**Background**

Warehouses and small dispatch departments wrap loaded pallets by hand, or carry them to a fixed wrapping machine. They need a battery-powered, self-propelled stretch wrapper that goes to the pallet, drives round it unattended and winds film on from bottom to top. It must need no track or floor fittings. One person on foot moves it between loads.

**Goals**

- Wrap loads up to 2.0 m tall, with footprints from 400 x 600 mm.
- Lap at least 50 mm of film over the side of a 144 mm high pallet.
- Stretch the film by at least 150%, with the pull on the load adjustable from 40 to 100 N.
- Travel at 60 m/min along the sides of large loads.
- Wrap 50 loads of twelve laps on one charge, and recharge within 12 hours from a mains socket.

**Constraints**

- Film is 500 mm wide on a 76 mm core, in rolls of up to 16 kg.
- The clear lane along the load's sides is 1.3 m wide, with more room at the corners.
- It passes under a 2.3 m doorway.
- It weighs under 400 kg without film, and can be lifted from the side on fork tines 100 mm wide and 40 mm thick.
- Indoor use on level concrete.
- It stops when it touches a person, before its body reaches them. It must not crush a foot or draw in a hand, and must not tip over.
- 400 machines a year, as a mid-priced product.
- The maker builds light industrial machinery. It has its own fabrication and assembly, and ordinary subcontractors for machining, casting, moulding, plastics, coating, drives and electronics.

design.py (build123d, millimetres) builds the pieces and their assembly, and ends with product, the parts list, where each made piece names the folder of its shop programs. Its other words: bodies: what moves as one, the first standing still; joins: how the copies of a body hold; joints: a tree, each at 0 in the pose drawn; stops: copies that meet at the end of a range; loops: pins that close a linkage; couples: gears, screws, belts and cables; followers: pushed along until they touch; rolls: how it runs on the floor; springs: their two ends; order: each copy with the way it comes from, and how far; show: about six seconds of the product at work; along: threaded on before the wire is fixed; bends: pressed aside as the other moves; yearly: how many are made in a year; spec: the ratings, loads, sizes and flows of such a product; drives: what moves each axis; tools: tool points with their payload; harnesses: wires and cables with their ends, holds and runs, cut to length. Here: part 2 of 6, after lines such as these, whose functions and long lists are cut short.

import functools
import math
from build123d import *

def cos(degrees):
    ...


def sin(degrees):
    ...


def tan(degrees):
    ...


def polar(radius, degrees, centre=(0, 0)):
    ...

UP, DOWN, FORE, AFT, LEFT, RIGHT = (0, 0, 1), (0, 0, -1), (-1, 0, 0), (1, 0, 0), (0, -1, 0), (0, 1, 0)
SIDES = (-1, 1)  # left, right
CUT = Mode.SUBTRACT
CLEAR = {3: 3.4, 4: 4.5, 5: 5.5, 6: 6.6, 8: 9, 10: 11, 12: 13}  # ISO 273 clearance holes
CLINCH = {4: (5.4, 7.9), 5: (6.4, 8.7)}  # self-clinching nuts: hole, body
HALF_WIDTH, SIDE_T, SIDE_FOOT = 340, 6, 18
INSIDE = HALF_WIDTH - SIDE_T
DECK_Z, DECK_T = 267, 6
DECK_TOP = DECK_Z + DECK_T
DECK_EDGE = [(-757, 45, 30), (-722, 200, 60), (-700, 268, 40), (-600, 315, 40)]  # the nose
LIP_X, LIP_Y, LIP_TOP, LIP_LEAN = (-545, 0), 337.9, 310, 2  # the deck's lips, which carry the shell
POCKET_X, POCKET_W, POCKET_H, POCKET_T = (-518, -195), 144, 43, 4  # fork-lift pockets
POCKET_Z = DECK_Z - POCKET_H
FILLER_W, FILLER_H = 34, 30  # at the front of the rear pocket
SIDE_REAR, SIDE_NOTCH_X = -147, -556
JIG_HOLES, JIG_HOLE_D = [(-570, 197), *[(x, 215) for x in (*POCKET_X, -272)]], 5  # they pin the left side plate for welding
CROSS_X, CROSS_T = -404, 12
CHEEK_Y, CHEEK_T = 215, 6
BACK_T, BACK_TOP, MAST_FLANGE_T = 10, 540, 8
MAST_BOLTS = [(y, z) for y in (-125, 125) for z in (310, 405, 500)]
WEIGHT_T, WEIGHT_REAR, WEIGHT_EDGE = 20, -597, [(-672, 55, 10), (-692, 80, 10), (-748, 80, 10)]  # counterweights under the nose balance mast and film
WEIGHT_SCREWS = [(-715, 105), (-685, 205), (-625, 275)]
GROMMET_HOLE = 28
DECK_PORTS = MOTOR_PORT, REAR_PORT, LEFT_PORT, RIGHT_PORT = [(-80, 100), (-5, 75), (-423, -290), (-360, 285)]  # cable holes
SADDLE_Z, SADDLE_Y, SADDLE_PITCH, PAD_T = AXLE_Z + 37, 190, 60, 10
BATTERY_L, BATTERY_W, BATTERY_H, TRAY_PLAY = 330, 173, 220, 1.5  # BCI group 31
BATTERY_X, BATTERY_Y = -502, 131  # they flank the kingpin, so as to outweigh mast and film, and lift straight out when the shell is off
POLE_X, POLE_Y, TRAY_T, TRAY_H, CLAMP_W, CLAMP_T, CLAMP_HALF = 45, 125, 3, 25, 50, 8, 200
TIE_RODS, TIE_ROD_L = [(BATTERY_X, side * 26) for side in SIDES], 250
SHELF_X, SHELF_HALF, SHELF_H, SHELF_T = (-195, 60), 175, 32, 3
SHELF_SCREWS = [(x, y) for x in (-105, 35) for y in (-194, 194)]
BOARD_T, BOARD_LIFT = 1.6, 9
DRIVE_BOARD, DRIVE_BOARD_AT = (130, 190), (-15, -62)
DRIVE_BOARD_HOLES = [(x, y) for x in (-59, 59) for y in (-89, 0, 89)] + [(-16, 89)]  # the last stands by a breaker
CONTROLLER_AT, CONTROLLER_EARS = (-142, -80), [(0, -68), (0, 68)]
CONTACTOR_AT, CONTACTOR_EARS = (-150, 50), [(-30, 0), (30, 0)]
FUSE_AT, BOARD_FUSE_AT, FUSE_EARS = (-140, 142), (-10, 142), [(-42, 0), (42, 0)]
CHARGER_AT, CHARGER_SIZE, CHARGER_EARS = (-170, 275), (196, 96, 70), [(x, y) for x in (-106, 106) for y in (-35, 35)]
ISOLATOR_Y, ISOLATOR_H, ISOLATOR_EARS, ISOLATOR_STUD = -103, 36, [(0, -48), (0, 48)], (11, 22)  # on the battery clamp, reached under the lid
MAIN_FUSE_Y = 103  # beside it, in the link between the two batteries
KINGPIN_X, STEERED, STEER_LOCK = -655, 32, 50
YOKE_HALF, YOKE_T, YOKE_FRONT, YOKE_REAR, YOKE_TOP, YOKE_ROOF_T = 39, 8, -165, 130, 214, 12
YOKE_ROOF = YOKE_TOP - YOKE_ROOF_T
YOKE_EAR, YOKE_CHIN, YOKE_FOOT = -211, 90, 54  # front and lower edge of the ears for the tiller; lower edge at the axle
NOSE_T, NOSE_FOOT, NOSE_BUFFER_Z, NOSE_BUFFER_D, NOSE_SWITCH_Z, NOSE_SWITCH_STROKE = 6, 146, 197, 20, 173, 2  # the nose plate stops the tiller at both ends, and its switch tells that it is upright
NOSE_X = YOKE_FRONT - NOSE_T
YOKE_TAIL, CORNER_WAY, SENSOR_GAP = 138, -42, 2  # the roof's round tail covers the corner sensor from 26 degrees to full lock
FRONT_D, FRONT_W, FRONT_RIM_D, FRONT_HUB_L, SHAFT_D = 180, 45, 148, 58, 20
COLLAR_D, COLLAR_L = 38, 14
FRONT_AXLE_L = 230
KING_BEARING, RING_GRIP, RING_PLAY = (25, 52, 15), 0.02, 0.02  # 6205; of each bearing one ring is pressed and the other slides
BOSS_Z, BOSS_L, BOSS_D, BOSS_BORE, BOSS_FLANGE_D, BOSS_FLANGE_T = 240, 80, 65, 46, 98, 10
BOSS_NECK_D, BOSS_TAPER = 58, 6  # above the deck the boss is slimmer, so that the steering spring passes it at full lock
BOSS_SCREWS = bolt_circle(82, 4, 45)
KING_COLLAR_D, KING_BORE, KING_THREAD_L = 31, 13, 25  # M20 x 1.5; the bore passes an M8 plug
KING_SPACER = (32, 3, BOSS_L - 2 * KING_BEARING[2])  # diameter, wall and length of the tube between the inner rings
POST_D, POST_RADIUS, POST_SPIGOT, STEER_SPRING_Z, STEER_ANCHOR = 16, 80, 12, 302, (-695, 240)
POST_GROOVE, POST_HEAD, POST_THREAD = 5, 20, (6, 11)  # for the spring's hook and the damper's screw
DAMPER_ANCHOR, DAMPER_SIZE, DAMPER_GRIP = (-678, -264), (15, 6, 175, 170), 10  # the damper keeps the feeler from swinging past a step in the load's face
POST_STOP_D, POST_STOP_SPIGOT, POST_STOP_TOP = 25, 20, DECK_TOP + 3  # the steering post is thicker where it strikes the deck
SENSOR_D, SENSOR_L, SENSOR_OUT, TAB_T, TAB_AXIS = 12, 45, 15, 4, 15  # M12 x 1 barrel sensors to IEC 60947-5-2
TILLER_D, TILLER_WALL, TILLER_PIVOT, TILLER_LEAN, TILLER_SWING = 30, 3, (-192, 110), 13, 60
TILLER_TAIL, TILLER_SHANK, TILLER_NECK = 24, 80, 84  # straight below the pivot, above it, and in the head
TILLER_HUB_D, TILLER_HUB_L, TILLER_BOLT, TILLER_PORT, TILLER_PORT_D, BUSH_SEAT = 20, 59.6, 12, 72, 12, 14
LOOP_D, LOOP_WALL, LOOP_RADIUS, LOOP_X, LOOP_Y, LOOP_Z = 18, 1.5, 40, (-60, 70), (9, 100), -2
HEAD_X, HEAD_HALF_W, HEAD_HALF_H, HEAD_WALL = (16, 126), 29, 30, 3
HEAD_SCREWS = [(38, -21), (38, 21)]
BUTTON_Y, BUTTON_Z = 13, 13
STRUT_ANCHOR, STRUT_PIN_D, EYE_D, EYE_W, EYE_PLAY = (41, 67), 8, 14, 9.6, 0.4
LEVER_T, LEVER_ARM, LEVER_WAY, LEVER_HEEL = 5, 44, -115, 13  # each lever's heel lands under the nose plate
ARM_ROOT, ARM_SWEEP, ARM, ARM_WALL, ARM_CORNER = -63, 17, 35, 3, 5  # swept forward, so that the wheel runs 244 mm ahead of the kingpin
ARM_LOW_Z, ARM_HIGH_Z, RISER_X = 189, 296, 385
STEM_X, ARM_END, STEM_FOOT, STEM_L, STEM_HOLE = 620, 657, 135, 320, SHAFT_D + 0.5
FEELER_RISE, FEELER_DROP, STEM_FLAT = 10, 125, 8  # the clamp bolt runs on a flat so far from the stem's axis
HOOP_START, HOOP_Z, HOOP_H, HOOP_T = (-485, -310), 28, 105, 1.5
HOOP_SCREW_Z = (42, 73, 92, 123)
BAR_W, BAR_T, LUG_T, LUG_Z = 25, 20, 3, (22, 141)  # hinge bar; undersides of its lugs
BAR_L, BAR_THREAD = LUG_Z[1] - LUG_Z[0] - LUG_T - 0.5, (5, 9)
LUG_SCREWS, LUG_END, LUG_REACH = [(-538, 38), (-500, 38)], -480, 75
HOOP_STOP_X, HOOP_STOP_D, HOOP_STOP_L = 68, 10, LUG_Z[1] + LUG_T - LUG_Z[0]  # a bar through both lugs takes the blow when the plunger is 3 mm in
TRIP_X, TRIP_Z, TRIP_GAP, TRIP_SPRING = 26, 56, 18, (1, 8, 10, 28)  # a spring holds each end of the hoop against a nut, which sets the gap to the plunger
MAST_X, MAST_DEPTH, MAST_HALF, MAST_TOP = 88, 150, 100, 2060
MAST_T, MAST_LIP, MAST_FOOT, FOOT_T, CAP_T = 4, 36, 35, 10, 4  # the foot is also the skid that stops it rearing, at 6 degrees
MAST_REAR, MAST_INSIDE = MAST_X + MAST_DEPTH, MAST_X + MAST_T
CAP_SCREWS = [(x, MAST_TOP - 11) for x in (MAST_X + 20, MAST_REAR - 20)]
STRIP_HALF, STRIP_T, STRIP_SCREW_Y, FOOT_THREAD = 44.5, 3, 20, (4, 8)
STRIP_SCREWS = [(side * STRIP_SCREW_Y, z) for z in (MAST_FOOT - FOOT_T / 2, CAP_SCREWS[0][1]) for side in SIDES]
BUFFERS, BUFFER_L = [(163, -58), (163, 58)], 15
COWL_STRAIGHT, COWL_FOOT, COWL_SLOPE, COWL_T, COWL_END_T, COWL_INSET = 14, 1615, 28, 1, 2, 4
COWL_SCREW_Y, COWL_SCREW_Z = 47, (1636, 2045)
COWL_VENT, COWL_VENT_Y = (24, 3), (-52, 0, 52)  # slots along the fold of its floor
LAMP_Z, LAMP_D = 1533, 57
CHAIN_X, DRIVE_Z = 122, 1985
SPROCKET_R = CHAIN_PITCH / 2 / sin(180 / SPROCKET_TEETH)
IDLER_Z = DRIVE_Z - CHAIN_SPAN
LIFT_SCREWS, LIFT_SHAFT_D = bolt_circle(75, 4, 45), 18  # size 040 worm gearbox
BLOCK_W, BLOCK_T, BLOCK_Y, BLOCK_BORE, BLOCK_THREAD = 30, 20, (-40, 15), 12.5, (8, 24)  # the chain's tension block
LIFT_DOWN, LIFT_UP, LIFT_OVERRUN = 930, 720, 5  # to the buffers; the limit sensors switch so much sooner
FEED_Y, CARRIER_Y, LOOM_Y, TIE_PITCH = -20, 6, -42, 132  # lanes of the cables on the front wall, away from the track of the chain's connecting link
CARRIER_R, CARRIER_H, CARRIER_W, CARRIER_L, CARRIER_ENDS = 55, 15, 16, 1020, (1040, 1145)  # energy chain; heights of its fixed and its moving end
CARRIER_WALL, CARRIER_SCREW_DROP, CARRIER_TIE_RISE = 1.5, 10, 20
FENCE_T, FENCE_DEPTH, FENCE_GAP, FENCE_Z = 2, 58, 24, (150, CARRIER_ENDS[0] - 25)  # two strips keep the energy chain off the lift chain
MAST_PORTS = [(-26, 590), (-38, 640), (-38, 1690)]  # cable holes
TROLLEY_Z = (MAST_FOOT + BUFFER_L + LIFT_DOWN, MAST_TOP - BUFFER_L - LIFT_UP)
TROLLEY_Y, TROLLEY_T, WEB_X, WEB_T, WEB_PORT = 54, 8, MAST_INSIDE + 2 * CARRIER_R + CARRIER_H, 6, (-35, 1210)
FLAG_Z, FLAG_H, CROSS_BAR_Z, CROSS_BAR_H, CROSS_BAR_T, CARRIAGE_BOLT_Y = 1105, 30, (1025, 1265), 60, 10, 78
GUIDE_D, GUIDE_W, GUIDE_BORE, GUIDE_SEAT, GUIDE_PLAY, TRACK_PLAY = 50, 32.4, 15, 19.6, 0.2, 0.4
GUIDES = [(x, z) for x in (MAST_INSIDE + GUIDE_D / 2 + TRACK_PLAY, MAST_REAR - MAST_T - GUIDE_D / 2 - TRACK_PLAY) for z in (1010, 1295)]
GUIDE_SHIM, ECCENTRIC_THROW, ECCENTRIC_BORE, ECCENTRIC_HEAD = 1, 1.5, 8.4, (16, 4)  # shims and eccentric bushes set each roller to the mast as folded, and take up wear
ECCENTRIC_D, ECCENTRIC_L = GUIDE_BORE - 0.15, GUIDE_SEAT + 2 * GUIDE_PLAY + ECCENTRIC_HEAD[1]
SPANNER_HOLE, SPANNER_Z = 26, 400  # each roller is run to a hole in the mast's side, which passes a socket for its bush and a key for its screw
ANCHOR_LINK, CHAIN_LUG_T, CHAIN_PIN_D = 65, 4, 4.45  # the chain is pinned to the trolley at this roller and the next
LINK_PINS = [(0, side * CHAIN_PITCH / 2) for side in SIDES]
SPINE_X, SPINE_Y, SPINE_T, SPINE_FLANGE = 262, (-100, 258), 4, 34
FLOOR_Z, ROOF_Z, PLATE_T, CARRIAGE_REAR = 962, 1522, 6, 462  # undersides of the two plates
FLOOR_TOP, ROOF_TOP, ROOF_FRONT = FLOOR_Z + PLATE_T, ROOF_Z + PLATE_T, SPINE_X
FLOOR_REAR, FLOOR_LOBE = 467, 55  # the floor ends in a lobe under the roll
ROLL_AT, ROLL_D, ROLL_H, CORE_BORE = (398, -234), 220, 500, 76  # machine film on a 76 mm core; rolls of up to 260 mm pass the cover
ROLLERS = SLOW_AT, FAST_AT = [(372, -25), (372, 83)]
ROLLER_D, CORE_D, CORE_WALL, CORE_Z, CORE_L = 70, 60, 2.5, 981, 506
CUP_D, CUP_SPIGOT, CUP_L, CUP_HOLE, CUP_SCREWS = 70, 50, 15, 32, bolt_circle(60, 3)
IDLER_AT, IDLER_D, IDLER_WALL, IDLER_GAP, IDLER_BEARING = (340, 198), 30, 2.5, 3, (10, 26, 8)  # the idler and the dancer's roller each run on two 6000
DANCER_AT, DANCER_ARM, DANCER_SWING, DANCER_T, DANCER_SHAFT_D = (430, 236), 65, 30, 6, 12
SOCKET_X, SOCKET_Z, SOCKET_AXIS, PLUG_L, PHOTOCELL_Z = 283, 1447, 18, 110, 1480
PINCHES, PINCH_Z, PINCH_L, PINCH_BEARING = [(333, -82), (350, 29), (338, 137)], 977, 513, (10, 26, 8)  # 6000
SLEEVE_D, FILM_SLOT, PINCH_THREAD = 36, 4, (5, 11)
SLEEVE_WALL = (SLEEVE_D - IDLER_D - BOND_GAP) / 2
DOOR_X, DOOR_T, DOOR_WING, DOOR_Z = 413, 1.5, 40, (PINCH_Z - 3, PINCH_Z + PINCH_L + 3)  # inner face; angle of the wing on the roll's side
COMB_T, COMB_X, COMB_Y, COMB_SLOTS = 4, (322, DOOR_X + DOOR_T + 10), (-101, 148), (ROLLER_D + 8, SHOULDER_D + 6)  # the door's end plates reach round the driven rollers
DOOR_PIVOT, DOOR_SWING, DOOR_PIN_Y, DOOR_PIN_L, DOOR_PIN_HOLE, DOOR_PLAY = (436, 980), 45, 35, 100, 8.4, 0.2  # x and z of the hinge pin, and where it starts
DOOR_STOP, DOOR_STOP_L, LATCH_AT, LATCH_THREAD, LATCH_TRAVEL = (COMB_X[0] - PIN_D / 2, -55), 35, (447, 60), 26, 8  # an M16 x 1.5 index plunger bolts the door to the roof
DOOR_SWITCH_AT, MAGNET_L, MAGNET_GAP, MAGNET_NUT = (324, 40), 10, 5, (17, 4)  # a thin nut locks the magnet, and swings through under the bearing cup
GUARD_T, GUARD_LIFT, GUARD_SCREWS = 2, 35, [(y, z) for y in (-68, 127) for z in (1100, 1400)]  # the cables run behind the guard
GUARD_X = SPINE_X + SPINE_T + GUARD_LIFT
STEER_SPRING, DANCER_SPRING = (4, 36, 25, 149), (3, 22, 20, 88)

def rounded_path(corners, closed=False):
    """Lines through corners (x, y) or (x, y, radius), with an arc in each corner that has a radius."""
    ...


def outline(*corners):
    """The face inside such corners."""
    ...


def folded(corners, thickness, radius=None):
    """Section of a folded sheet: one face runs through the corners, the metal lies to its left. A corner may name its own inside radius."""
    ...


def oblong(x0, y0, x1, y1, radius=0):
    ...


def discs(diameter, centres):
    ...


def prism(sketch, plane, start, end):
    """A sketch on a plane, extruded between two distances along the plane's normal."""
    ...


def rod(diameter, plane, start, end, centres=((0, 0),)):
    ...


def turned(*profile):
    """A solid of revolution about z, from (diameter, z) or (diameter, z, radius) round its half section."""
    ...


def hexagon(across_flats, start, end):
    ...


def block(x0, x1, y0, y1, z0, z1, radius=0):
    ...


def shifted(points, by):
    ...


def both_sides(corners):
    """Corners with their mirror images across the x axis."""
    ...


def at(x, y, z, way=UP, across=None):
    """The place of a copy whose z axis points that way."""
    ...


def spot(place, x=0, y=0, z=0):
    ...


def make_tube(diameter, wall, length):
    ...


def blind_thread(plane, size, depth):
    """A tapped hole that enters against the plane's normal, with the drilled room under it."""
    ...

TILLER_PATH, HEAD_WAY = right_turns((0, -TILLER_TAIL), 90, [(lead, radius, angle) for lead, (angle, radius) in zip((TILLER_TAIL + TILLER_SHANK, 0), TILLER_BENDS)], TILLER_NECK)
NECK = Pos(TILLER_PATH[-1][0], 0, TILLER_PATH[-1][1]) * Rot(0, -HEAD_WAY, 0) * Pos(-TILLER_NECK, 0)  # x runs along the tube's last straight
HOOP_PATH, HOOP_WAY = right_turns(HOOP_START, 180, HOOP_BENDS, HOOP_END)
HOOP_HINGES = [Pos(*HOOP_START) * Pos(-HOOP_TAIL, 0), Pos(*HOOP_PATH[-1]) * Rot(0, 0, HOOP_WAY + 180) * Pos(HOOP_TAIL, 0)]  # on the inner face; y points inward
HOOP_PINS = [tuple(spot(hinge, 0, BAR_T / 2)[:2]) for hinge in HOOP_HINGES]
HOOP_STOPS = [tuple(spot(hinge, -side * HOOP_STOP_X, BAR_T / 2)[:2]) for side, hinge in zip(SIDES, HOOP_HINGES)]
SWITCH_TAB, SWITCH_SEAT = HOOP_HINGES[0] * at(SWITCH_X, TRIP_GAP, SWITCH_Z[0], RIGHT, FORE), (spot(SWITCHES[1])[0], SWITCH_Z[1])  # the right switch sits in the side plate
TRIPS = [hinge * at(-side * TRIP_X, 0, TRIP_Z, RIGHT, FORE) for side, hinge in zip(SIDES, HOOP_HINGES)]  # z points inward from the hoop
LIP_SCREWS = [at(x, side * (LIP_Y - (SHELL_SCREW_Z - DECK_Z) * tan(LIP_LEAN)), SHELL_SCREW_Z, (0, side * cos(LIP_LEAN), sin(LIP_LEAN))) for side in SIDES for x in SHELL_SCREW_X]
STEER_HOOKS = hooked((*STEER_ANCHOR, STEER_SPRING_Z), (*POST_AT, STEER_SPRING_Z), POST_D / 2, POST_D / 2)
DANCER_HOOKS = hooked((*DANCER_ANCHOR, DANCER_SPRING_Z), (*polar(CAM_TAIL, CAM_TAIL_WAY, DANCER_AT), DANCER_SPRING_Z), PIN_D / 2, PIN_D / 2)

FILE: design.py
def make_drive_board():
    with BuildPart() as board:
        with BuildSketch():
            Rectangle(*DRIVE_BOARD)
            add(discs(3.2, DRIVE_BOARD_HOLES), mode=CUT)
        extrude(amount=BOARD_T)
    return board.part


# ---------------------------------------------------------------- Chassis: laser-cut, folded and MIG-welded steel
def make_deck():
    height = LIP_TOP - DECK_Z
    lip = [(LIP_Y, 0), (LIP_Y - height * tan(LIP_LEAN), height)]
    waist, kingpin = DECK_EDGE[-1][1], (KINGPIN_X, 0)
    slot_end = STEER_LOCK - math.degrees(1 / POST_RADIUS)
    with BuildPart() as deck:
        add(prism(folded([(-y, z) for y, z in lip[::-1]] + lip, DECK_T, 8), Plane.YZ, DECK_EDGE[0][0], MAST_X))
        add(prism(outline(*both_sides([*DECK_EDGE, (LIP_X[0], waist, 4), (LIP_X[0], 400), (LIP_X[1], 400), (LIP_X[1], waist, 4), (MAST_X, waist, 20)])), Plane.XY, 0, 60), mode=Mode.INTERSECT)
        with BuildSketch():
            add(discs(BOSS_D + 0.3, [kingpin]))
            add(discs(CLEAR[8], shifted(BOSS_SCREWS, kingpin)))
            SlotArc(Edge.make_circle(POST_RADIUS, Plane((*kingpin, 0)), 180 - slot_end, 180 + slot_end), POST_STOP_D + 2)  # its ends stop the steering
            add(discs(POST_SPIGOT + 0.2, [STEER_ANCHOR, DAMPER_ANCHOR]))
            add(discs(GROMMET_HOLE, DECK_PORTS))
            add(discs(CLEAR[8], TIE_RODS))
            add(discs(6, SHELF_SCREWS + both_sides(WEIGHT_SCREWS)))
            add(discs(5, shifted(CHARGER_EARS, CHARGER_AT)))
        extrude(amount=DECK_T, dir=UP, mode=CUT)
        add([rod(6, Plane(Pos(0, 0, -DECK_Z) * place), -DECK_T - 1, 1) for place in LIP_SCREWS], mode=CUT)
    return deck.part


def make_nose_weight():
    with BuildPart() as weight:
        with BuildSketch():
            add(outline((WEIGHT_REAR, WEIGHT_EDGE[0][1], 10), *WEIGHT_EDGE, *DECK_EDGE[1:-1], (WEIGHT_REAR, DECK_EDGE[-1][1], 10)))
            add(discs(CLEAR[6], WEIGHT_SCREWS), mode=CUT)
        extrude(amount=WEIGHT_T / 2, both=True)
    return weight.part


def make_fork_pocket():
    half = POCKET_W / 2 + POCKET_T
    with BuildPart() as pocket:
        extrude(Plane.XZ * folded([(-half, POCKET_H), (-half, -POCKET_T), (half, -POCKET_T), (half, POCKET_H)], POCKET_T, 4), INSIDE, both=True)
    return pocket.part


def make_pocket_filler():
    """It holds the rear tine back, so that a full roll's centre of mass stays over the tine."""
    front = -POCKET_W / 2
    with BuildPart() as filler:
        extrude(Plane.XZ * folded([(front + FILLER_W, 0), (front + FILLER_W, FILLER_H), (front + 0.5, FILLER_H)], POCKET_T, 4), INSIDE, both=True)
    return filler.part


def side_plate(notch_x, notch_z):
    """A foot guard, open at the fork pockets and notched at its lower front corner."""
    top, front, rear = DECK_Z - 1, POCKET_X[0] - POCKET_W / 2 - 5, POCKET_X[1] + POCKET_W / 2 + 5
    with BuildPart() as plate:
        with BuildSketch():
            add(outline((front, top), (rear, top), (rear, POCKET_Z - 5), (SIDE_REAR, POCKET_Z - 5, 3), (SIDE_REAR, SIDE_FOOT, 3), (notch_x, SIDE_FOOT, 3), (notch_x, notch_z, 3), (front, notch_z)))
            add([oblong(x - POCKET_W / 2, POCKET_Z, x + POCKET_W / 2, top + 10, 4) for x in POCKET_X], mode=CUT)
        extrude(amount=SIDE_T)
    return plate.part


def make_left_side_plate():
    with BuildPart() as plate:
        add(side_plate(SIDE_NOTCH_X, LUG_Z[1]))
        add(rod(JIG_HOLE_D, Plane.XY, 0, SIDE_T, JIG_HOLES), mode=CUT)
        with Locations(*[(x, z, SIDE_T) for x, z in LUG_SCREWS]):
            CounterSinkHole(CLEAR[5] / 2, 5.6, counter_sink_angle=90)
    return plate.part


def make_right_side_plate():
    with BuildPart() as plate:
        add(side_plate(CROSS_X, YOKE_TOP))  # cut back for the feeler arm
        add(rod(SENSOR_D, Plane.XY, 0, SIDE_T, [SWITCH_SEAT]), mode=CUT)
    return plate.part


def make_cross_plate():
    with BuildPart() as plate:
        extrude(oblong(-INSIDE, SIDE_FOOT + 7, INSIDE, DECK_Z, 3), CROSS_T)
    return plate.part


def make_chassis_cheek():
    pad, half = SADDLE_Z + PAD_T, POCKET_W / 2 + POCKET_T
    with BuildPart() as cheek:
        with BuildSketch():
            add(outline((CROSS_X + CROSS_T, DECK_Z), (MAST_X - 8, DECK_Z), (MAST_X - 8, pad + 35), (45, pad), (-60, pad), (-180, 80, 40), (CROSS_X + CROSS_T, 80)))
            add(oblong(POCKET_X[1] - half - 0.3, POCKET_Z - POCKET_T, POCKET_X[1] + half + 0.3, DECK_TOP + 10, 6), mode=CUT)
        extrude(amount=CHEEK_T / 2, both=True)
    return cheek.part


def make_axle_pad():
    with BuildPart() as pad:
        with BuildSketch():
            add(oblong(-45, -18, 45, 42, 4))
            add(discs(8, [(side * SADDLE_PITCH / 2, 0) for side in SIDES]), mode=CUT)
        extrude(amount=PAD_T)
    return pad.part


def make_back_plate():
    with BuildPart() as plate:
        with BuildSketch():
            add(oblong(-CHEEK_Y - 12, DECK_TOP, CHEEK_Y + 12, BACK_TOP, 5))
            add(discs(10, MAST_BOLTS), mode=CUT)
        extrude(amount=BACK_T)
    return plate.part


def make_gusset():
    height = BACK_TOP - DECK_TOP - 10
    with BuildPart() as gusset:
        extrude(outline((-10, 0), (0, 10), (0, height), (-20, height), (-160, 20), (-160, 0)), CHEEK_T / 2, both=True)
    return gusset.part


def open_box(half_x, half_y, height, thickness):
    """A tray with four folded sides, by its outside sizes; the corners are relieved."""
    def trough(half):
        return folded([(-half, height), (-half, 0), (half, 0), (half, height)], thickness, thickness)
    bend = 2 * thickness
    with BuildPart() as box:
        extrude(Plane.XZ * trough(half_x), half_y - bend - 0.5, both=True)
        extrude(Plane.YZ * trough(half_y), half_x - bend - 0.5, both=True)
    return box.part


def make_battery_tray():
    return open_box(BATTERY_W / 2 + TRAY_T + TRAY_PLAY, BATTERY_L / 2 + TRAY_T + TRAY_PLAY, TRAY_H, TRAY_T)


def clamp_screws():
    return shifted(ISOLATOR_EARS, (0, ISOLATOR_Y)) + [(0, MAIN_FUSE_Y + x) for x, _ in FUSE_EARS]


def make_battery_clamp():
    with BuildPart() as clamp:
        with BuildSketch():
            Rectangle(CLAMP_W, 2 * CLAMP_HALF)
            add(discs(CLEAR[8], shifted(TIE_RODS, (-BATTERY_X, 0))), mode=CUT)
            add(discs(5, clamp_screws()), mode=CUT)
        extrude(amount=CLAMP_T)
    return clamp.part


def unit_screws():
    return shifted(CONTROLLER_EARS, CONTROLLER_AT) + shifted(CONTACTOR_EARS, CONTACTOR_AT) + shifted(FUSE_EARS, FUSE_AT) + shifted(FUSE_EARS, BOARD_FUSE_AT)


def make_electrics_shelf():
    leg = [(SHELF_HALF - SHELF_T, SHELF_H - SHELF_T), (SHELF_HALF - SHELF_T, 0), (SHELF_HALF + 30, 0)]
    with BuildPart() as shelf:
        add(prism(folded([(-y, z) for y, z in leg[::-1]] + leg, SHELF_T, 3), Plane.YZ, *SHELF_X))
        with BuildSketch():
            add(discs(CLEAR[6], SHELF_SCREWS))
            add(discs(CLINCH[5][0], unit_screws()))
            add(discs(4.2, shifted(DRIVE_BOARD_HOLES, DRIVE_BOARD_AT)))
            add(discs(GROMMET_HOLE + 16, [MOTOR_PORT, REAR_PORT]))
        extrude(amount=SHELF_H, mode=CUT)
    return shelf.part


def make_sensor_tab():
    with BuildPart() as tab:
        with BuildSketch():
            add(outline((-13, -TAB_AXIS), (13, -TAB_AXIS), (13, 13, 5), (-13, 13, 5)))
            Circle(SENSOR_D / 2, mode=CUT)
        extrude(amount=TAB_T)
    return tab.part


# ---------------------------------------------------------------- Bumper
def make_bumper_hoop():
    with BuildPart() as hoop:
        extrude(folded(HOOP_PATH, HOOP_T), HOOP_H)
        for hinge in HOOP_HINGES:
            add(hinge * rod(CLEAR[5], Plane.XZ, -1, HOOP_T + 1, [(0, z - HOOP_Z) for z in HOOP_SCREW_Z]), mode=CUT)
        add([rod(CLEAR[6], Plane(Pos(0, 0, -HOOP_Z) * place), -HOOP_T - 1, 1) for place in TRIPS], mode=CUT)
    return hoop.part


def make_clamp_strip():
    with BuildPart() as strip:
        with BuildSketch():
            add(oblong(-BAR_W / 2, HOOP_Z, BAR_W / 2, HOOP_Z + HOOP_H, 2))
            add(discs(CLEAR[5], [(0, z) for z in HOOP_SCREW_Z]), mode=CUT)
        extrude(amount=LUG_T)
    return strip.part


def hinge_bar_screws():
    return [(0, z - LUG_Z[0] - LUG_T) for z in HOOP_SCREW_Z]


def make_bumper_hinge():
    """A bar that turns on a shoulder screw at each end."""
    with BuildPart() as bar:
        with BuildSketch():
            Rectangle(BAR_W, BAR_T)
        extrude(amount=BAR_L)
        add(rod(5, Plane.XZ, -BAR_T, BAR_T, hinge_bar_screws()), mode=CUT)
        add([blind_thread(plane, *BAR_THREAD) for plane in (-Plane.XY, Plane.XY.offset(BAR_L))], mode=CUT)
    return bar.part


def lug_holes(end):
    """For the pivot screw and the stop bar at that end of the hoop."""
    return [rod(6.2, Plane.XY, 0, LUG_T, [HOOP_PINS[end]]), rod(HOOP_STOP_D + 0.2, Plane.XY, 0, LUG_T, [HOOP_STOPS[end]])]


def make_lower_left_lug():
    pin_x, inner = HOOP_PINS[0][0], HOOP_START[1] + 28
    with BuildPart() as lug:
        add(prism(folded([(-INSIDE, 28), (-INSIDE, 0), (inner, 0)], LUG_T, 3), Plane.YZ, SIDE_NOTCH_X + 6, LUG_END))
        add(block(pin_x - 30, pin_x + 30, -INSIDE + 10, inner, 0, LUG_T, 4))
        add(lug_holes(0), mode=CUT)
        add(rod(CLINCH[5][0], Plane.XZ, INSIDE - LUG_T, INSIDE, [(x, z - LUG_Z[0]) for x, z in LUG_SCREWS]), mode=CUT)
    return lug.part


def make_upper_left_lug():
    pin_x = HOOP_PINS[0][0]
    with BuildPart() as lug:
        add(prism(folded([(pin_x - 35, 38), (pin_x - 35, 0), (LUG_END, 0)], LUG_T, 3), Plane.XZ, -HOOP_START[1] - BAR_T, INSIDE))
        add(lug_holes(0), mode=CUT)
    return lug.part


def make_spring_tab():
    with BuildPart() as tab:
        with BuildSketch():
            add(outline((-8, LUG_Z[0] + LUG_T - TRIP_Z), (8, LUG_Z[0] + LUG_T - TRIP_Z), (8, 9, 4), (-8, 9, 4)))
            Circle(CLEAR[5] / 2, mode=CUT)
        extrude(amount=TAB_T)
    return tab.part


def make_bumper_spring():
    return make_tube(TRIP_SPRING[1], TRIP_SPRING[0], TRIP_GAP)


def make_right_lug():
    pin_x, pin_y = HOOP_PINS[1]
    with BuildPart() as lug:
        extrude(outline((pin_x - 30, HALF_WIDTH), (pin_x + LUG_REACH, HALF_WIDTH), (pin_x + LUG_REACH, pin_y + 20 + LUG_REACH * tan(HOOP_WAY), 8), (pin_x - 18, pin_y + 28, 14)), LUG_T)
        add(lug_holes(1), mode=CUT)
    return lug.part


def make_bumper_stop():
    return bright_bar(HOOP_STOP_D, HOOP_STOP_L, 0.5)


# ---------------------------------------------------------------- Steering
def make_steering_boss():
    seat, width = KING_BEARING[1] - RING_GRIP, KING_BEARING[2]
    shoulder, pilot = DECK_Z - BOSS_Z, DECK_TOP - BOSS_Z
    with BuildPart() as boss:
        add(turned((seat + 1, 0), (BOSS_D - 2, 0), (BOSS_D, 1), (BOSS_D, shoulder - BOSS_FLANGE_T), (BOSS_FLANGE_D, shoulder - BOSS_FLANGE_T), (BOSS_FLANGE_D, shoulder),
                   (BOSS_D, shoulder), (BOSS_D, pilot), (BOSS_NECK_D, pilot + BOSS_TAPER), (BOSS_NECK_D, BOSS_L - 1), (BOSS_NECK_D - 2, BOSS_L),
                   (seat + 1, BOSS_L), (seat, BOSS_L - 0.5), (seat, BOSS_L - width), (BOSS_BORE, BOSS_L - width), (BOSS_BORE, width), (seat, width), (seat, 0.5)))
        add(rod(8, Plane.XY, 0, BOSS_L, BOSS_SCREWS), mode=CUT)
    return boss.part


def make_kingpin():
    """Hollow for the tiller's cable; z = 0 is the top of the yoke. Its nut clamps both inner rings and their spacer onto the collar."""
    seat, collar = KING_BEARING[0] - RING_PLAY, BOSS_Z - YOKE_TOP
    neck = collar + BOSS_L - 1
    end = neck + KING_THREAD_L
    with BuildPart() as pin:
        add(turned((KING_BORE, 1 - YOKE_ROOF_T), (KING_BORE + 2, -YOKE_ROOF_T), (23, -YOKE_ROOF_T), (25, 1 - YOKE_ROOF_T), (25, 0), (KING_COLLAR_D, 0), (KING_COLLAR_D, collar), (seat, collar),
                   (seat, neck - 1), (seat - 2, neck), (17.7, neck), (17.7, neck + 3), (20, neck + 3), (20, end - 1.2), (17.6, end), (KING_BORE + 2, end), (KING_BORE, end - 1)))
    return pin.part


def make_kingpin_spacer():
    return make_tube(*KING_SPACER)


def spring_post(spigot_d, spigot, groove_z, *foot):
    top, low, high = groove_z + POST_HEAD, groove_z - POST_GROOVE / 2, groove_z + POST_GROOVE / 2
    with BuildPart() as post:
        add(turned((0, -spigot), (spigot_d - 1, -spigot), (spigot_d, 0.5 - spigot), (spigot_d, 0), *foot, (POST_D, low), (POST_D - POST_GROOVE, low),
                   (POST_D - POST_GROOVE, high), (POST_D, high), (POST_D, top - 1), (POST_D - 2, top), (0, top)))
        add(blind_thread(Plane.XY.offset(top), *POST_THREAD), mode=CUT)
    return post.part


def make_steering_post():
    step = POST_STOP_TOP - YOKE_TOP
    return spring_post(POST_STOP_SPIGOT, YOKE_ROOF_T, STEER_SPRING_Z - YOKE_TOP, (POST_STOP_D, 0), (POST_STOP_D, step), (POST_D, step + 4))


def make_anchor_post():
    return spring_post(POST_SPIGOT, DECK_T, STEER_SPRING_Z - DECK_TOP, (POST_D, 0))


def coil_spring(sizes, hooks):
    return make_tube(sizes[1], sizes[0], (hooks[1] - hooks[0]).length)


def make_steering_spring():
    return coil_spring(STEER_SPRING, STEER_HOOKS)


def make_dancer_spring():
    return coil_spring(DANCER_SPRING, DANCER_HOOKS)


def make_yoke_cheek():
    with BuildPart() as cheek:
        with BuildSketch():
            add(outline((YOKE_FRONT, YOKE_ROOF), (YOKE_REAR, YOKE_ROOF), (YOKE_REAR, YOKE_FOOT, 10), (-50, YOKE_FOOT, 20), (-85, YOKE_CHIN, 20), (YOKE_EAR, YOKE_CHIN, 18),
                        (YOKE_EAR, NOSE_FOOT - 10, 8), (YOKE_EAR + 17, NOSE_FOOT + 4, 8), (YOKE_FRONT, NOSE_FOOT - 2)))
            add(discs(SHAFT_D + 0.2, [(0, FRONT_D / 2)]), mode=CUT)
            add(discs(TILLER_BOLT + 0.3, [TILLER_PIVOT]), mode=CUT)
            add(discs(STRUT_PIN_D + 0.2, [STRUT_ANCHOR]), mode=CUT)
        extrude(amount=YOKE_T / 2, both=True)
    return cheek.part


def make_yoke_nose():
    with BuildPart() as nose:
        with BuildSketch():
            add(oblong(-YOKE_HALF, NOSE_FOOT, YOKE_HALF, YOKE_TOP, 2))
            add([discs(6, [(0, NOSE_BUFFER_Z)]), discs(SENSOR_D, [(0, NOSE_SWITCH_Z)])], mode=CUT)
        extrude(amount=NOSE_T)
    return nose.part


def make_yoke_roof():
    with BuildPart() as roof:
        with BuildSketch():
            Circle(YOKE_TAIL)
            Rectangle(3 * YOKE_TAIL, 2 * YOKE_HALF, mode=Mode.INTERSECT)
            add(oblong(YOKE_FRONT, -YOKE_HALF, 0, YOKE_HALF))
            Circle(12.6, mode=CUT)
            add(discs(POST_STOP_SPIGOT + 0.2, [(-POST_RADIUS, 0)]), mode=CUT)
        extrude(amount=YOKE_ROOF_T)
    return roof.part


def bright_bar(diameter, length, edge=1):
    with BuildPart() as bar:
        Cylinder(diameter / 2, length, align=(Align.CENTER, Align.CENTER, Align.MIN))
        chamfer(bar.edges().filter_by(GeomType.CIRCLE), edge)
    return bar.part


def make_front_axle():
    return bright_bar(SHAFT_D, FRONT_AXLE_L)


def stem_flat():
    bolt = ARM_HIGH_Z - STEM_FOOT
    return bolt - FEELER_RISE - 5, bolt + FEELER_DROP + 5


def make_feeler_stem():
    with BuildPart() as stem:
        add(bright_bar(SHAFT_D, STEM_L))
        add(block(-SHAFT_D, SHAFT_D, -SHAFT_D, -STEM_FLAT, *stem_flat()), mode=CUT)
    return stem.part


def make_collar():
    with BuildPart() as collar:
        add(make_tube(COLLAR_D, (COLLAR_D - SHAFT_D - 0.1) / 2, COLLAR_L))
        chamfer(collar.edges().filter_by(GeomType.CIRCLE), 0.8)
        add(rod(6, Plane.YZ, 0, COLLAR_D, [(0, COLLAR_L / 2)]), mode=CUT)
    return collar.part


def arm_tube(length, start_mitre, end_mitre, sweep_angle=0):
    """Square tube along x; a mitre moves the cut forward at the top, the sweep at the +y side of the start."""
    with BuildPart() as tube:
        with BuildSketch(Plane.YZ.offset(-ARM)):
            RectangleRounded(ARM, ARM, ARM_CORNER)
            RectangleRounded(ARM - 2 * ARM_WALL, ARM - 2 * ARM_WALL, ARM_CORNER - ARM_WALL, mode=CUT)
        extrude(amount=length + 2 * ARM)
        split(bisect_by=Plane((0, 0, 0), z_dir=(1, -tan(sweep_angle), -tan(start_mitre))))
        split(bisect_by=Plane((length, 0, 0), z_dir=(-1, 0, tan(end_mitre))))
    return tube.part


def make_lower_feeler_arm():
    return arm_tube(RISER_X, 0, -45, ARM_SWEEP)


def make_feeler_riser():
    return arm_tube(ARM_HIGH_Z - ARM_LOW_Z, 45, 45)


def make_upper_feeler_arm():
    stem = STEM_X - RISER_X
    with BuildPart() as arm:
        add(arm_tube(ARM_END - RISER_X, -45, 0))
        add(rod(STEM_HOLE, Plane.XY, -ARM, ARM, [(stem, 0)]), mode=CUT)
        add(rod(CLEAR[10], Plane.XZ, 0, ARM, [(stem, 0)]), mode=CUT)  # for the clamp bolt
    return arm.part


# ---------------------------------------------------------------- Tiller
def bent_tube(plane, corners, diameter, wall):
    path = plane * Wire(rounded_path(corners))
    with BuildPart() as tube:
        with BuildSketch(Plane(path @ 0, z_dir=path % 0)):
            Circle(diameter / 2)
            Circle(diameter / 2 - wall, mode=CUT)
        sweep(path=path)
    return tube.part


def make_tiller():
    with BuildPart() as tiller:
        add(bent_tube(Plane.XZ, TILLER_PATH, TILLER_D, TILLER_WALL))
        add(rod(TILLER_HUB_D, Plane.XZ, -TILLER_D, TILLER_D), mode=CUT)
        add(rod(TILLER_PORT_D, Plane.XZ, -TILLER_D, 0, [(0, TILLER_PORT)]), mode=CUT)  # cable hole
        add(NECK * rod(LOOP_D, Plane.XZ, -TILLER_D, TILLER_D, [(x, LOOP_Z) for x in LOOP_X]), mode=CUT)
    return tiller.part


def loop_corners():
    half, (inner, outer) = (LOOP_X[1] - LOOP_X[0]) / 2, LOOP_Y
    return [(-half, inner), (-half, outer, LOOP_RADIUS), (half, outer, LOOP_RADIUS), (half, inner)]


def make_handle_loop():
    return bent_tube(Plane.XY, loop_corners(), LOOP_D, LOOP_WALL)


def make_tiller_hub():
    with BuildPart() as hub:
        add(make_tube(TILLER_HUB_D, (TILLER_HUB_D - BUSH_SEAT) / 2, TILLER_HUB_L))
        chamfer(hub.edges().filter_by(GeomType.CIRCLE).sort_by(SortBy.RADIUS)[-2:], 0.5)
    return hub.part


def make_tiller_lever():
    """It lies against the tube on the hub, with y up the tube."""
    lowered = Rot(0, 0, -TILLER_LEAN - TILLER_SWING) * Pos(NOSE_X + NOSE_T / 2 - TILLER_PIVOT[0], NOSE_FOOT - TILLER_PIVOT[1])
    heel = [spot(lowered, side * LEVER_HEEL / 2)[:2] for side in SIDES]
    with BuildPart() as lever:
        with BuildSketch():
            add(outline((-16, 16, 12), (14, 16, 10), *heel, (8, -26, 10), (-10, -55, 10), (-34, -47, 10), (-16, -10, 20)))
            Circle(TILLER_HUB_D / 2 + 0.1, mode=CUT)
            add(discs(STRUT_PIN_D + 0.2, [polar(LEVER_ARM, LEVER_WAY)]), mode=CUT)
        extrude(amount=LEVER_T / 2, both=True)
    return lever.part


def head_half(keep):
    """Half of the switch box that closes round the tube and the handle loops."""
    with BuildPart() as half:
        add(block(*HEAD_X, -HEAD_HALF_W, HEAD_HALF_W, -HEAD_HALF_H, HEAD_HALF_H))
        fillet(half.edges().filter_by(Axis.X), 7)
        chamfer(half.edges().filter_by(Plane.YZ), 1)
        add(prism(oblong(HEAD_WALL - HEAD_HALF_W, HEAD_WALL - HEAD_HALF_H, HEAD_HALF_W - HEAD_WALL, HEAD_HALF_H - HEAD_WALL, 4), Plane.YZ, HEAD_X[0] + 2 * HEAD_WALL, HEAD_X[1] - HEAD_WALL), mode=CUT)
        add(block(HEAD_SCREWS[0][0] - 6, HEAD_SCREWS[0][0] + 6, HEAD_WALL - HEAD_HALF_W, HEAD_HALF_W - HEAD_WALL, HEAD_WALL - HEAD_HALF_H, HEAD_HALF_H - HEAD_WALL))  # saddle
        add(rod(TILLER_D, Plane.YZ, 0, TILLER_NECK), mode=CUT)
        add(rod(LOOP_D + 0.6, Plane.XZ, -HEAD_HALF_W, HEAD_HALF_W, [(LOOP_X[1], LOOP_Z)]), mode=CUT)
        split(bisect_by=Plane.XY.offset(0.2 if keep == Keep.TOP else -0.2), keep=keep)
    return half.part


def make_head_top():
    with BuildPart() as top:
        add(head_half(Keep.TOP))
        add(rod(16.2, Plane.YZ, HEAD_X[1] - HEAD_WALL, HEAD_X[1], [(side * BUTTON_Y, BUTTON_Z) for side in SIDES]), mode=CUT)
        add(rod(2.7, Plane.XY, 0, 14, HEAD_SCREWS), mode=CUT)
    return top.part


def make_head_bottom():
    with BuildPart() as bottom:
        add(head_half(Keep.BOTTOM))
        with Locations(*[at(x, y, -HEAD_HALF_H, DOWN) for x, y in HEAD_SCREWS]):
            CounterBoreHole(2, 4, HEAD_HALF_H - 6)
    return bottom.part


# ---------------------------------------------------------------- Mast
def limit_sensors():
    lead = FLAG_H / 2 - LIFT_OVERRUN
    return [(TROLLEY_Y + TROLLEY_T / 2, z) for z in (FLAG_Z - LIFT_DOWN - lead, FLAG_Z + LIFT_UP + lead)]


def cowl_screws():
    return [(side * COWL_SCREW_Y, z) for z in COWL_SCREW_Z for side in SIDES]


def carrier_screws():
    return [(CARRIER_Y, z - CARRIER_SCREW_DROP) for z in CARRIER_ENDS]

def make_mast():
    """A lipped channel, open to the rear; x = 0 is its front face."""
    section = both_sides([(MAST_DEPTH, MAST_HALF - MAST_LIP), (MAST_DEPTH, MAST_HALF), (0, MAST_HALF)])
    with BuildPart() as mast:
        add(prism(folded(section, MAST_T, 4), Plane.XY, MAST_FOOT, MAST_TOP))
        with BuildSketch(Plane.YZ):
            add(discs(60.3, [(0, DRIVE_Z)]))
            add(discs(CLEAR[6], shifted(LIFT_SCREWS, (0, DRIVE_Z))))
            add(discs(SENSOR_D, limit_sensors()))
            add(discs(16, [(0, LAMP_Z)]))
            add(discs(GROMMET_HOLE, MAST_PORTS))
            add(discs(CLEAR[4], cowl_screws()))
            with Locations((0, IDLER_Z)):
                SlotOverall(27, CLEAR[12], rotation=90)
        extrude(amount=MAST_T, mode=CUT)
        add([block(0, MAST_DEPTH, side * (MAST_HALF - 10), side * MAST_HALF, MAST_TOP - CAP_T, MAST_TOP) for side in SIDES], mode=CUT)  # room for the cap's bends
        add(rod(4, Plane.XZ, -MAST_HALF, MAST_HALF, shifted(CAP_SCREWS, (-MAST_X, 0))), mode=CUT)
        add(rod(SPANNER_HOLE, Plane.XZ, -MAST_HALF, MAST_HALF, [(x - MAST_X, SPANNER_Z) for x, _ in GUIDES[::2]]), mode=CUT)
    return mast.part


def make_chain_fence():
    with BuildPart() as fence:
        extrude(outline((0, FENCE_Z[0]), (FENCE_DEPTH, FENCE_Z[0], 15), (FENCE_DEPTH, FENCE_Z[1], 15), (0, FENCE_Z[1])), FENCE_T / 2, both=True)
    return fence.part


def make_mast_flange():
    half = MAST_BOLTS[-1][0] + 20
    with BuildPart() as flange:
        with BuildSketch():
            add(oblong(-half, DECK_TOP, half, BACK_TOP, 8))
            add(discs(CLEAR[10], MAST_BOLTS), mode=CUT)
            add(oblong(25 - MAST_HALF, DECK_TOP + 35, MAST_HALF - 25, BACK_TOP - 35, 15), mode=CUT)
        extrude(amount=MAST_FLANGE_T)
    return flange.part


def make_mast_foot():
    with BuildPart() as foot:
        with BuildSketch():
            add(oblong(MAST_X, -MAST_HALF, MAST_REAR, MAST_HALF, 8))
            add(discs(6, BUFFERS), mode=CUT)
            add(discs(CLEAR[8], [(MAST_INSIDE + 10, 0)]), mode=CUT)
        extrude(amount=FOOT_T)
        add([blind_thread(Plane(at(MAST_REAR, side * STRIP_SCREW_Y, FOOT_T / 2, AFT)), *FOOT_THREAD) for side in SIDES], mode=CUT)
    return foot.part


def make_mast_cap():
    half, drop = MAST_HALF + CAP_T + 0.1, 19
    with BuildPart() as cap:
        add(prism(folded([(half, -drop), (half, CAP_T), (-half, CAP_T), (-half, -drop)], CAP_T, 4), Plane.YZ, MAST_X, MAST_REAR))
        add(block(MAST_REAR - 12, MAST_REAR, -STRIP_HALF - CAP_T, STRIP_HALF + CAP_T, 0, CAP_T), mode=CUT)
        extrude(Plane.XZ * folded([(MAST_REAR, -drop), (MAST_REAR, CAP_T), (MAST_REAR - 20, CAP_T)], CAP_T, 4), STRIP_HALF, both=True)  # tongue for the closing strip
        add(rod(6, Plane.XY, 0, CAP_T, BUFFERS), mode=CUT)
        add(rod(CLEAR[4], Plane.XZ, -half, half, shifted(CAP_SCREWS, (0, -MAST_TOP))), mode=CUT)
        add(rod(4, Plane.YZ, MAST_REAR - CAP_T, MAST_REAR, shifted(STRIP_SCREWS[2:], (0, -MAST_TOP))), mode=CUT)
    return cap.part


def make_closing_strip():
    """Covers the chain and leaves two slots for the trolley; x = 0 is the mast's rear face."""
    with BuildPart() as strip:
        add(prism(folded(both_sides([(-12, -STRIP_HALF), (STRIP_T, -STRIP_HALF)]), STRIP_T, 3), Plane.XY, MAST_FOOT + 5, MAST_TOP - 25))
        extrude(Plane.YZ * oblong(9 - STRIP_HALF, MAST_FOOT - FOOT_T - 3, STRIP_HALF - 9, MAST_TOP - 3, 3), STRIP_T)
        add(rod(CLEAR[4], Plane.YZ, 0, STRIP_T, STRIP_SCREWS), mode=CUT)
    return strip.part


def make_cowl():
    """Rolled sheet round the lift motor; x = 0 is the mast's front face, z = 0 the cowl's lowest corners."""
    nose = COWL_STRAIGHT + MAST_HALF
    with BuildPart() as cowl:
        extrude(outline(*both_sides([(0, MAST_HALF), (-nose, MAST_HALF, MAST_HALF)])), MAST_TOP - COWL_FOOT)
        split(bisect_by=Plane((0, 0, 0), z_dir=(sin(COWL_SLOPE), 0, cos(COWL_SLOPE))))
        skin = Shell([face for face in cowl.faces() if abs(face.normal_at().Z) < 0.01 and face.center().X < -1])
        add(Solid.thicken(skin, -COWL_T), mode=Mode.REPLACE)
    return cowl.part


def cowl_end(slope, screw_z):
    """A plate that closes the cowl, rising so much toward its nose, with a tab folded up against the mast."""
    radius, slant = MAST_HALF - COWL_T, Plane.XY.rotated((0, slope, 0))
    straight = COWL_STRAIGHT / cos(slope)
    with BuildPart() as end:
        with BuildSketch(slant):
            with Locations((-straight, 0)):
                Ellipse(radius / cos(slope) - 0.1, radius - 0.1) if slope else Circle(radius - 0.1)
            add(oblong(-7, -MAST_HALF, 2 * MAST_HALF, MAST_HALF), mode=CUT)
        extrude(amount=COWL_END_T)
        extrude(Plane.XZ * folded([polar(20, 180 - slope), (0, 0), (0, screw_z + 10)], COWL_END_T, 2), radius - 6, both=True)
        add(rod(CLINCH[4][0], Plane.YZ, -COWL_END_T, 0, [(side * COWL_SCREW_Y, screw_z) for side in SIDES]), mode=CUT)
    return end.part


def make_cowl_floor():
    with BuildPart() as floor:
        add(cowl_end(COWL_SLOPE, COWL_SCREW_Z[0] - COWL_FOOT - COWL_INSET))
        with BuildSketch(Plane.XY.rotated((0, COWL_SLOPE, 0))):
            with Locations(*[(-COWL_STRAIGHT, y) for y in COWL_VENT_Y]):
                SlotOverall(*COWL_VENT, rotation=90)
        extrude(amount=COWL_END_T, mode=CUT)
    return floor.part


def make_cowl_roof():
    return cowl_end(0, MAST_TOP - COWL_SCREW_Z[1])


def make_tension_block():
    with BuildPart() as slider:  # z = 0 lies on the mast's wall; a screw draws it down by -y
        add(block(-BLOCK_W / 2, BLOCK_W / 2, *BLOCK_Y, 0, BLOCK_T))
        add(rod(BLOCK_BORE, Plane.XY, 0, BLOCK_T), mode=CUT)
        add(blind_thread(Plane(at(0, BLOCK_Y[0], BLOCK_T / 2, LEFT)), *BLOCK_THREAD), mode=CUT)
    return slider.part


# ---------------------------------------------------------------- Trolley
def make_trolley_side():
    with BuildPart() as side:
        with BuildSketch():
            add(oblong(MAST_INSIDE + 12, TROLLEY_Z[0], MAST_REAR - 12, TROLLEY_Z[1], 5))
            add(oblong(MAST_INSIDE + 2, FLAG_Z - FLAG_H / 2, CHAIN_X, FLAG_Z + FLAG_H / 2, 2))  # flag for the limit sensors
            add([oblong(WEB_X, z - 25, SPINE_X - CROSS_BAR_T, z + 25) for z in CROSS_BAR_Z])
            add(discs(8, shifted(GUIDES, (0, -ECCENTRIC_THROW))), mode=CUT)
            add(oblong(CHAIN_X + 20, GUIDES[0][1] + 25, WEB_X - 12, GUIDES[1][1] - 25, 15), mode=CUT)
        extrude(amount=TROLLEY_T / 2, both=True)
    return side.part


def make_trolley_web():
    y, z = WEB_PORT
    with BuildPart() as web:
        with BuildSketch():
            add(oblong(-TROLLEY_Y, GUIDES[0][1] + 25, TROLLEY_Y, GUIDES[1][1] - 25))
            add(oblong(y - 40, z - 38, y + 30, z + 38, 10), mode=CUT)  # cable way
            add(discs(4, carrier_screws()[1:]), mode=CUT)
        extrude(amount=WEB_T)
    return web.part


def make_trolley_bar():
    with BuildPart() as bar:
        with BuildSketch():
            RectangleRounded(2 * CARRIAGE_BOLT_Y + 26, CROSS_BAR_H, 4)
            add(discs(8, [(side * CARRIAGE_BOLT_Y, 0) for side in SIDES]), mode=CUT)
        extrude(amount=CROSS_BAR_T)
    return bar.part


def make_chain_lug():
    """One of two lugs on the trolley's side, between which the chain's ends are pinned."""
    with BuildPart() as lug:
        with BuildSketch():
            add(outline((-9, -25, 5), (TROLLEY_Y - SPROCKET_R, -25), (TROLLEY_Y - SPROCKET_R, 25), (-9, 25, 5)))
            add(discs(CHAIN_PIN_D + 0.25, LINK_PINS), mode=CUT)
        extrude(amount=CHAIN_LUG_T)
    return lug.part


def make_eccentric_bush():
    """The roller's axle. A screw through its off-centre bore clamps it, over a shim, on the trolley's side; z = 0 lies on the shim."""
    across_flats, head = ECCENTRIC_HEAD
    with BuildPart() as bush:
        add(turned((0, 0), (ECCENTRIC_D - 0.6, 0), (ECCENTRIC_D, 0.3), (ECCENTRIC_D, ECCENTRIC_L - head), (0, ECCENTRIC_L - head)))
        add(hexagon(across_flats, ECCENTRIC_L - head, ECCENTRIC_L))
        add(rod(ECCENTRIC_BORE, Plane.XY, 0, ECCENTRIC_L, [(-ECCENTRIC_THROW, 0)]), mode=CUT)
    return bush.part


def make_guide_roller():
    """Its rim rolls on the mast's wall or lip, and its outer face glides on the greased side."""
    with BuildPart() as roller:
        add(turned((GUIDE_BORE, 0), (GUIDE_D - 2, 0), (GUIDE_D, 1), (GUIDE_D, GUIDE_W - 4), (GUIDE_D - 8, GUIDE_W), (SPANNER_HOLE, GUIDE_W), (SPANNER_HOLE, GUIDE_SEAT), (GUIDE_BORE, GUIDE_SEAT)))
    return roller.part


# ---------------------------------------------------------------- Film carriage
def carriage_bolts():
    return [(side * CARRIAGE_BOLT_Y, z) for z in CROSS_BAR_Z for side in SIDES]


def make_carriage_spine():
    left, right = SPINE_Y
    with BuildPart() as spine:
        add(prism(folded([(SPINE_FLANGE, right), (0, right), (0, left), (SPINE_FLANGE, left)], SPINE_T, 4), Plane.XY, FLOOR_TOP, ROOF_Z))
        add([rod(CLEAR[8], Plane.YZ, 0, SPINE_T, carriage_bolts()), rod(5, Plane.YZ, 0, SPINE_T, GUARD_SCREWS)], mode=CUT)
        add(rod(16, Plane.XZ, 0, -left, [(SOCKET_X - SPINE_X, SOCKET_Z)]), mode=CUT)
        add(rod(SENSOR_D + 0.5, Plane.XZ, -right, 0, [(SOCKET_X - SPINE_X, PHOTOCELL_Z)]), mode=CUT)
    return spine.part


def cup_screws():
    return shifted(CUP_SCREWS, SLOW_AT) + shifted(CUP_SCREWS, FAST_AT)


def make_roller_guard():
    """A channel whose lips point square at the outer pinch rollers, so that they make no wedge.."""
    (entry_x, entry_y), _, (exit_x, exit_y) = PINCHES
    left, right = entry_y - GUARD_T / 2, exit_y + GUARD_T / 2
    section = [(exit_x - IDLER_D / 2 - FILM_SLOT, right), (GUARD_X, right), (GUARD_X, left), (entry_x - SLEEVE_D / 2 - FILM_SLOT, left)]
    with BuildPart() as guard:
        add(prism(folded(section, GUARD_T, GUARD_T), Plane.XY, FLOOR_TOP + 2, ROOF_Z - FILM_SLOT))
        add(rod(CLEAR[5], Plane.YZ, GUARD_X, GUARD_X + GUARD_T, GUARD_SCREWS), mode=CUT)
    return guard.part


def door_corners():
    """The door's inner face, from the last pinch roller round the driven rollers to the first."""
    entry, _, (exit_x, exit_y) = PINCHES
    tip, right = polar(SLEEVE_D / 2 + FILM_SLOT, DOOR_WING - 90, entry), exit_y - DOOR_T / 2
    return [(exit_x + IDLER_D / 2 + FILM_SLOT, right), (DOOR_X, right), (DOOR_X, tip[1] + (DOOR_X - tip[0]) * tan(DOOR_WING)), tip]


def make_roller_door():
    with BuildPart() as door:
        add(prism(folded(door_corners(), DOOR_T, DOOR_T), Plane.XY, *DOOR_Z))
    return door.part


def comb_outline(slot):
    (front, back), (left, right), half = COMB_X, COMB_Y, slot / 2
    knee = door_corners()[2][1] - (back - DOOR_X) * tan(45 - DOOR_WING / 2)
    slots = [corner for x, y in ROLLERS for corner in ((front, y - half, 3), (x + half, y - half, half), (x + half, y + half, half), (front, y + half, 3))]
    return outline((front, left, 10), *slots, (front, right, 8), (back, right, 8), (back, knee, 12), (back - (knee - left) / tan(DOOR_WING), left, 12))


def make_lower_door_comb():
    with BuildPart() as comb:
        extrude(comb_outline(COMB_SLOTS[0]), COMB_T)
        with Locations(*[at(x, y, 0, DOWN) for x, y in PINCHES]):
            CounterSinkHole(CLEAR[5] / 2, 5.6, counter_sink_angle=90)
    return comb.part


def make_upper_door_comb():
    (x, y), (latch_x, latch_y) = DOOR_SWITCH_AT, LATCH_AT
    with BuildPart() as comb:
        with BuildSketch():
            add([comb_outline(COMB_SLOTS[1]), oblong(x - 12, y - 12, x + 12, y + 12, 8), oblong(DOOR_X, latch_y - 30, latch_x + 15, latch_y + 30, 10)])
            add([discs(SENSOR_D, [DOOR_SWITCH_AT]), discs(16.2, [LATCH_AT])], mode=CUT)
        extrude(amount=COMB_T)
        with Locations(*[(*point, COMB_T) for point in PINCHES]):
            CounterSinkHole(CLEAR[5] / 2, 5.6, counter_sink_angle=90)
    return comb.part


def make_door_ear():
    """Welded on the door's back, with the hinge pin at the origin."""
    x, z = DOOR_PIVOT
    skin, back, ledge, height = DOOR_X + DOOR_T - x, COMB_X[1] - x, DOOR_Z[0] - z, z - FLOOR_TOP
    foot = ledge - COMB_T
    toe = ((height + foot * cos(DOOR_SWING)) / sin(DOOR_SWING), foot)
    with BuildPart() as ear:
        with BuildSketch():
            add(outline((skin, 90), (skin, ledge), (back, ledge), (back, foot), (*toe, 8), (*polar(32, DOOR_SWING, toe), 3), (skin + 6, 90)))
            Circle(DOOR_PIN_HOLE / 2, mode=CUT)
        extrude(amount=COMB_T / 2, both=True)
    return ear.part


def make_door_lug():
    foot = FLOOR_TOP - DOOR_PIVOT[1]
    with BuildPart() as lug:
        with BuildSketch():
            add(outline((-10, foot), (10, foot), (10, 10, 9), (-10, 10, 9)))
            Circle(DOOR_PIN_HOLE / 2, mode=CUT)
        extrude(amount=PLATE_T)
    return lug.part


def make_pinch_axle():
    return tapped_rod(PINCH_BEARING[0] - RING_PLAY, DOOR_Z[1] - DOOR_Z[0], *PINCH_THREAD)


def make_pinch_tube():
    return roller_tube(PINCH_L, PINCH_BEARING[1] - RING_GRIP, PINCH_BEARING[2])


def make_pinch_sleeve():
    return make_tube(SLEEVE_D, SLEEVE_WALL, CORE_L)


def roller_holes():
    """What both plates have: for the bearing cups, the idler and the dancer's bush."""
    return [discs(CUP_SPIGOT + 0.2, ROLLERS), discs(CLEAR[5], cup_screws()), discs(CLEAR[6], [IDLER_AT]), discs(BUSH_SEAT, [DANCER_AT])]


def floor_outline():
    x, y = ROLL_AT
    return outline((SPINE_X, SPINE_Y[1], 8), (SPINE_X, SPINE_Y[0], 8), (x - 26, y - FLOOR_LOBE, 50), (x + FLOOR_LOBE, y - FLOOR_LOBE, 50), (FLOOR_REAR, SPINE_Y[0] - 20, 100), (FLOOR_REAR, SPINE_Y[1], 15))
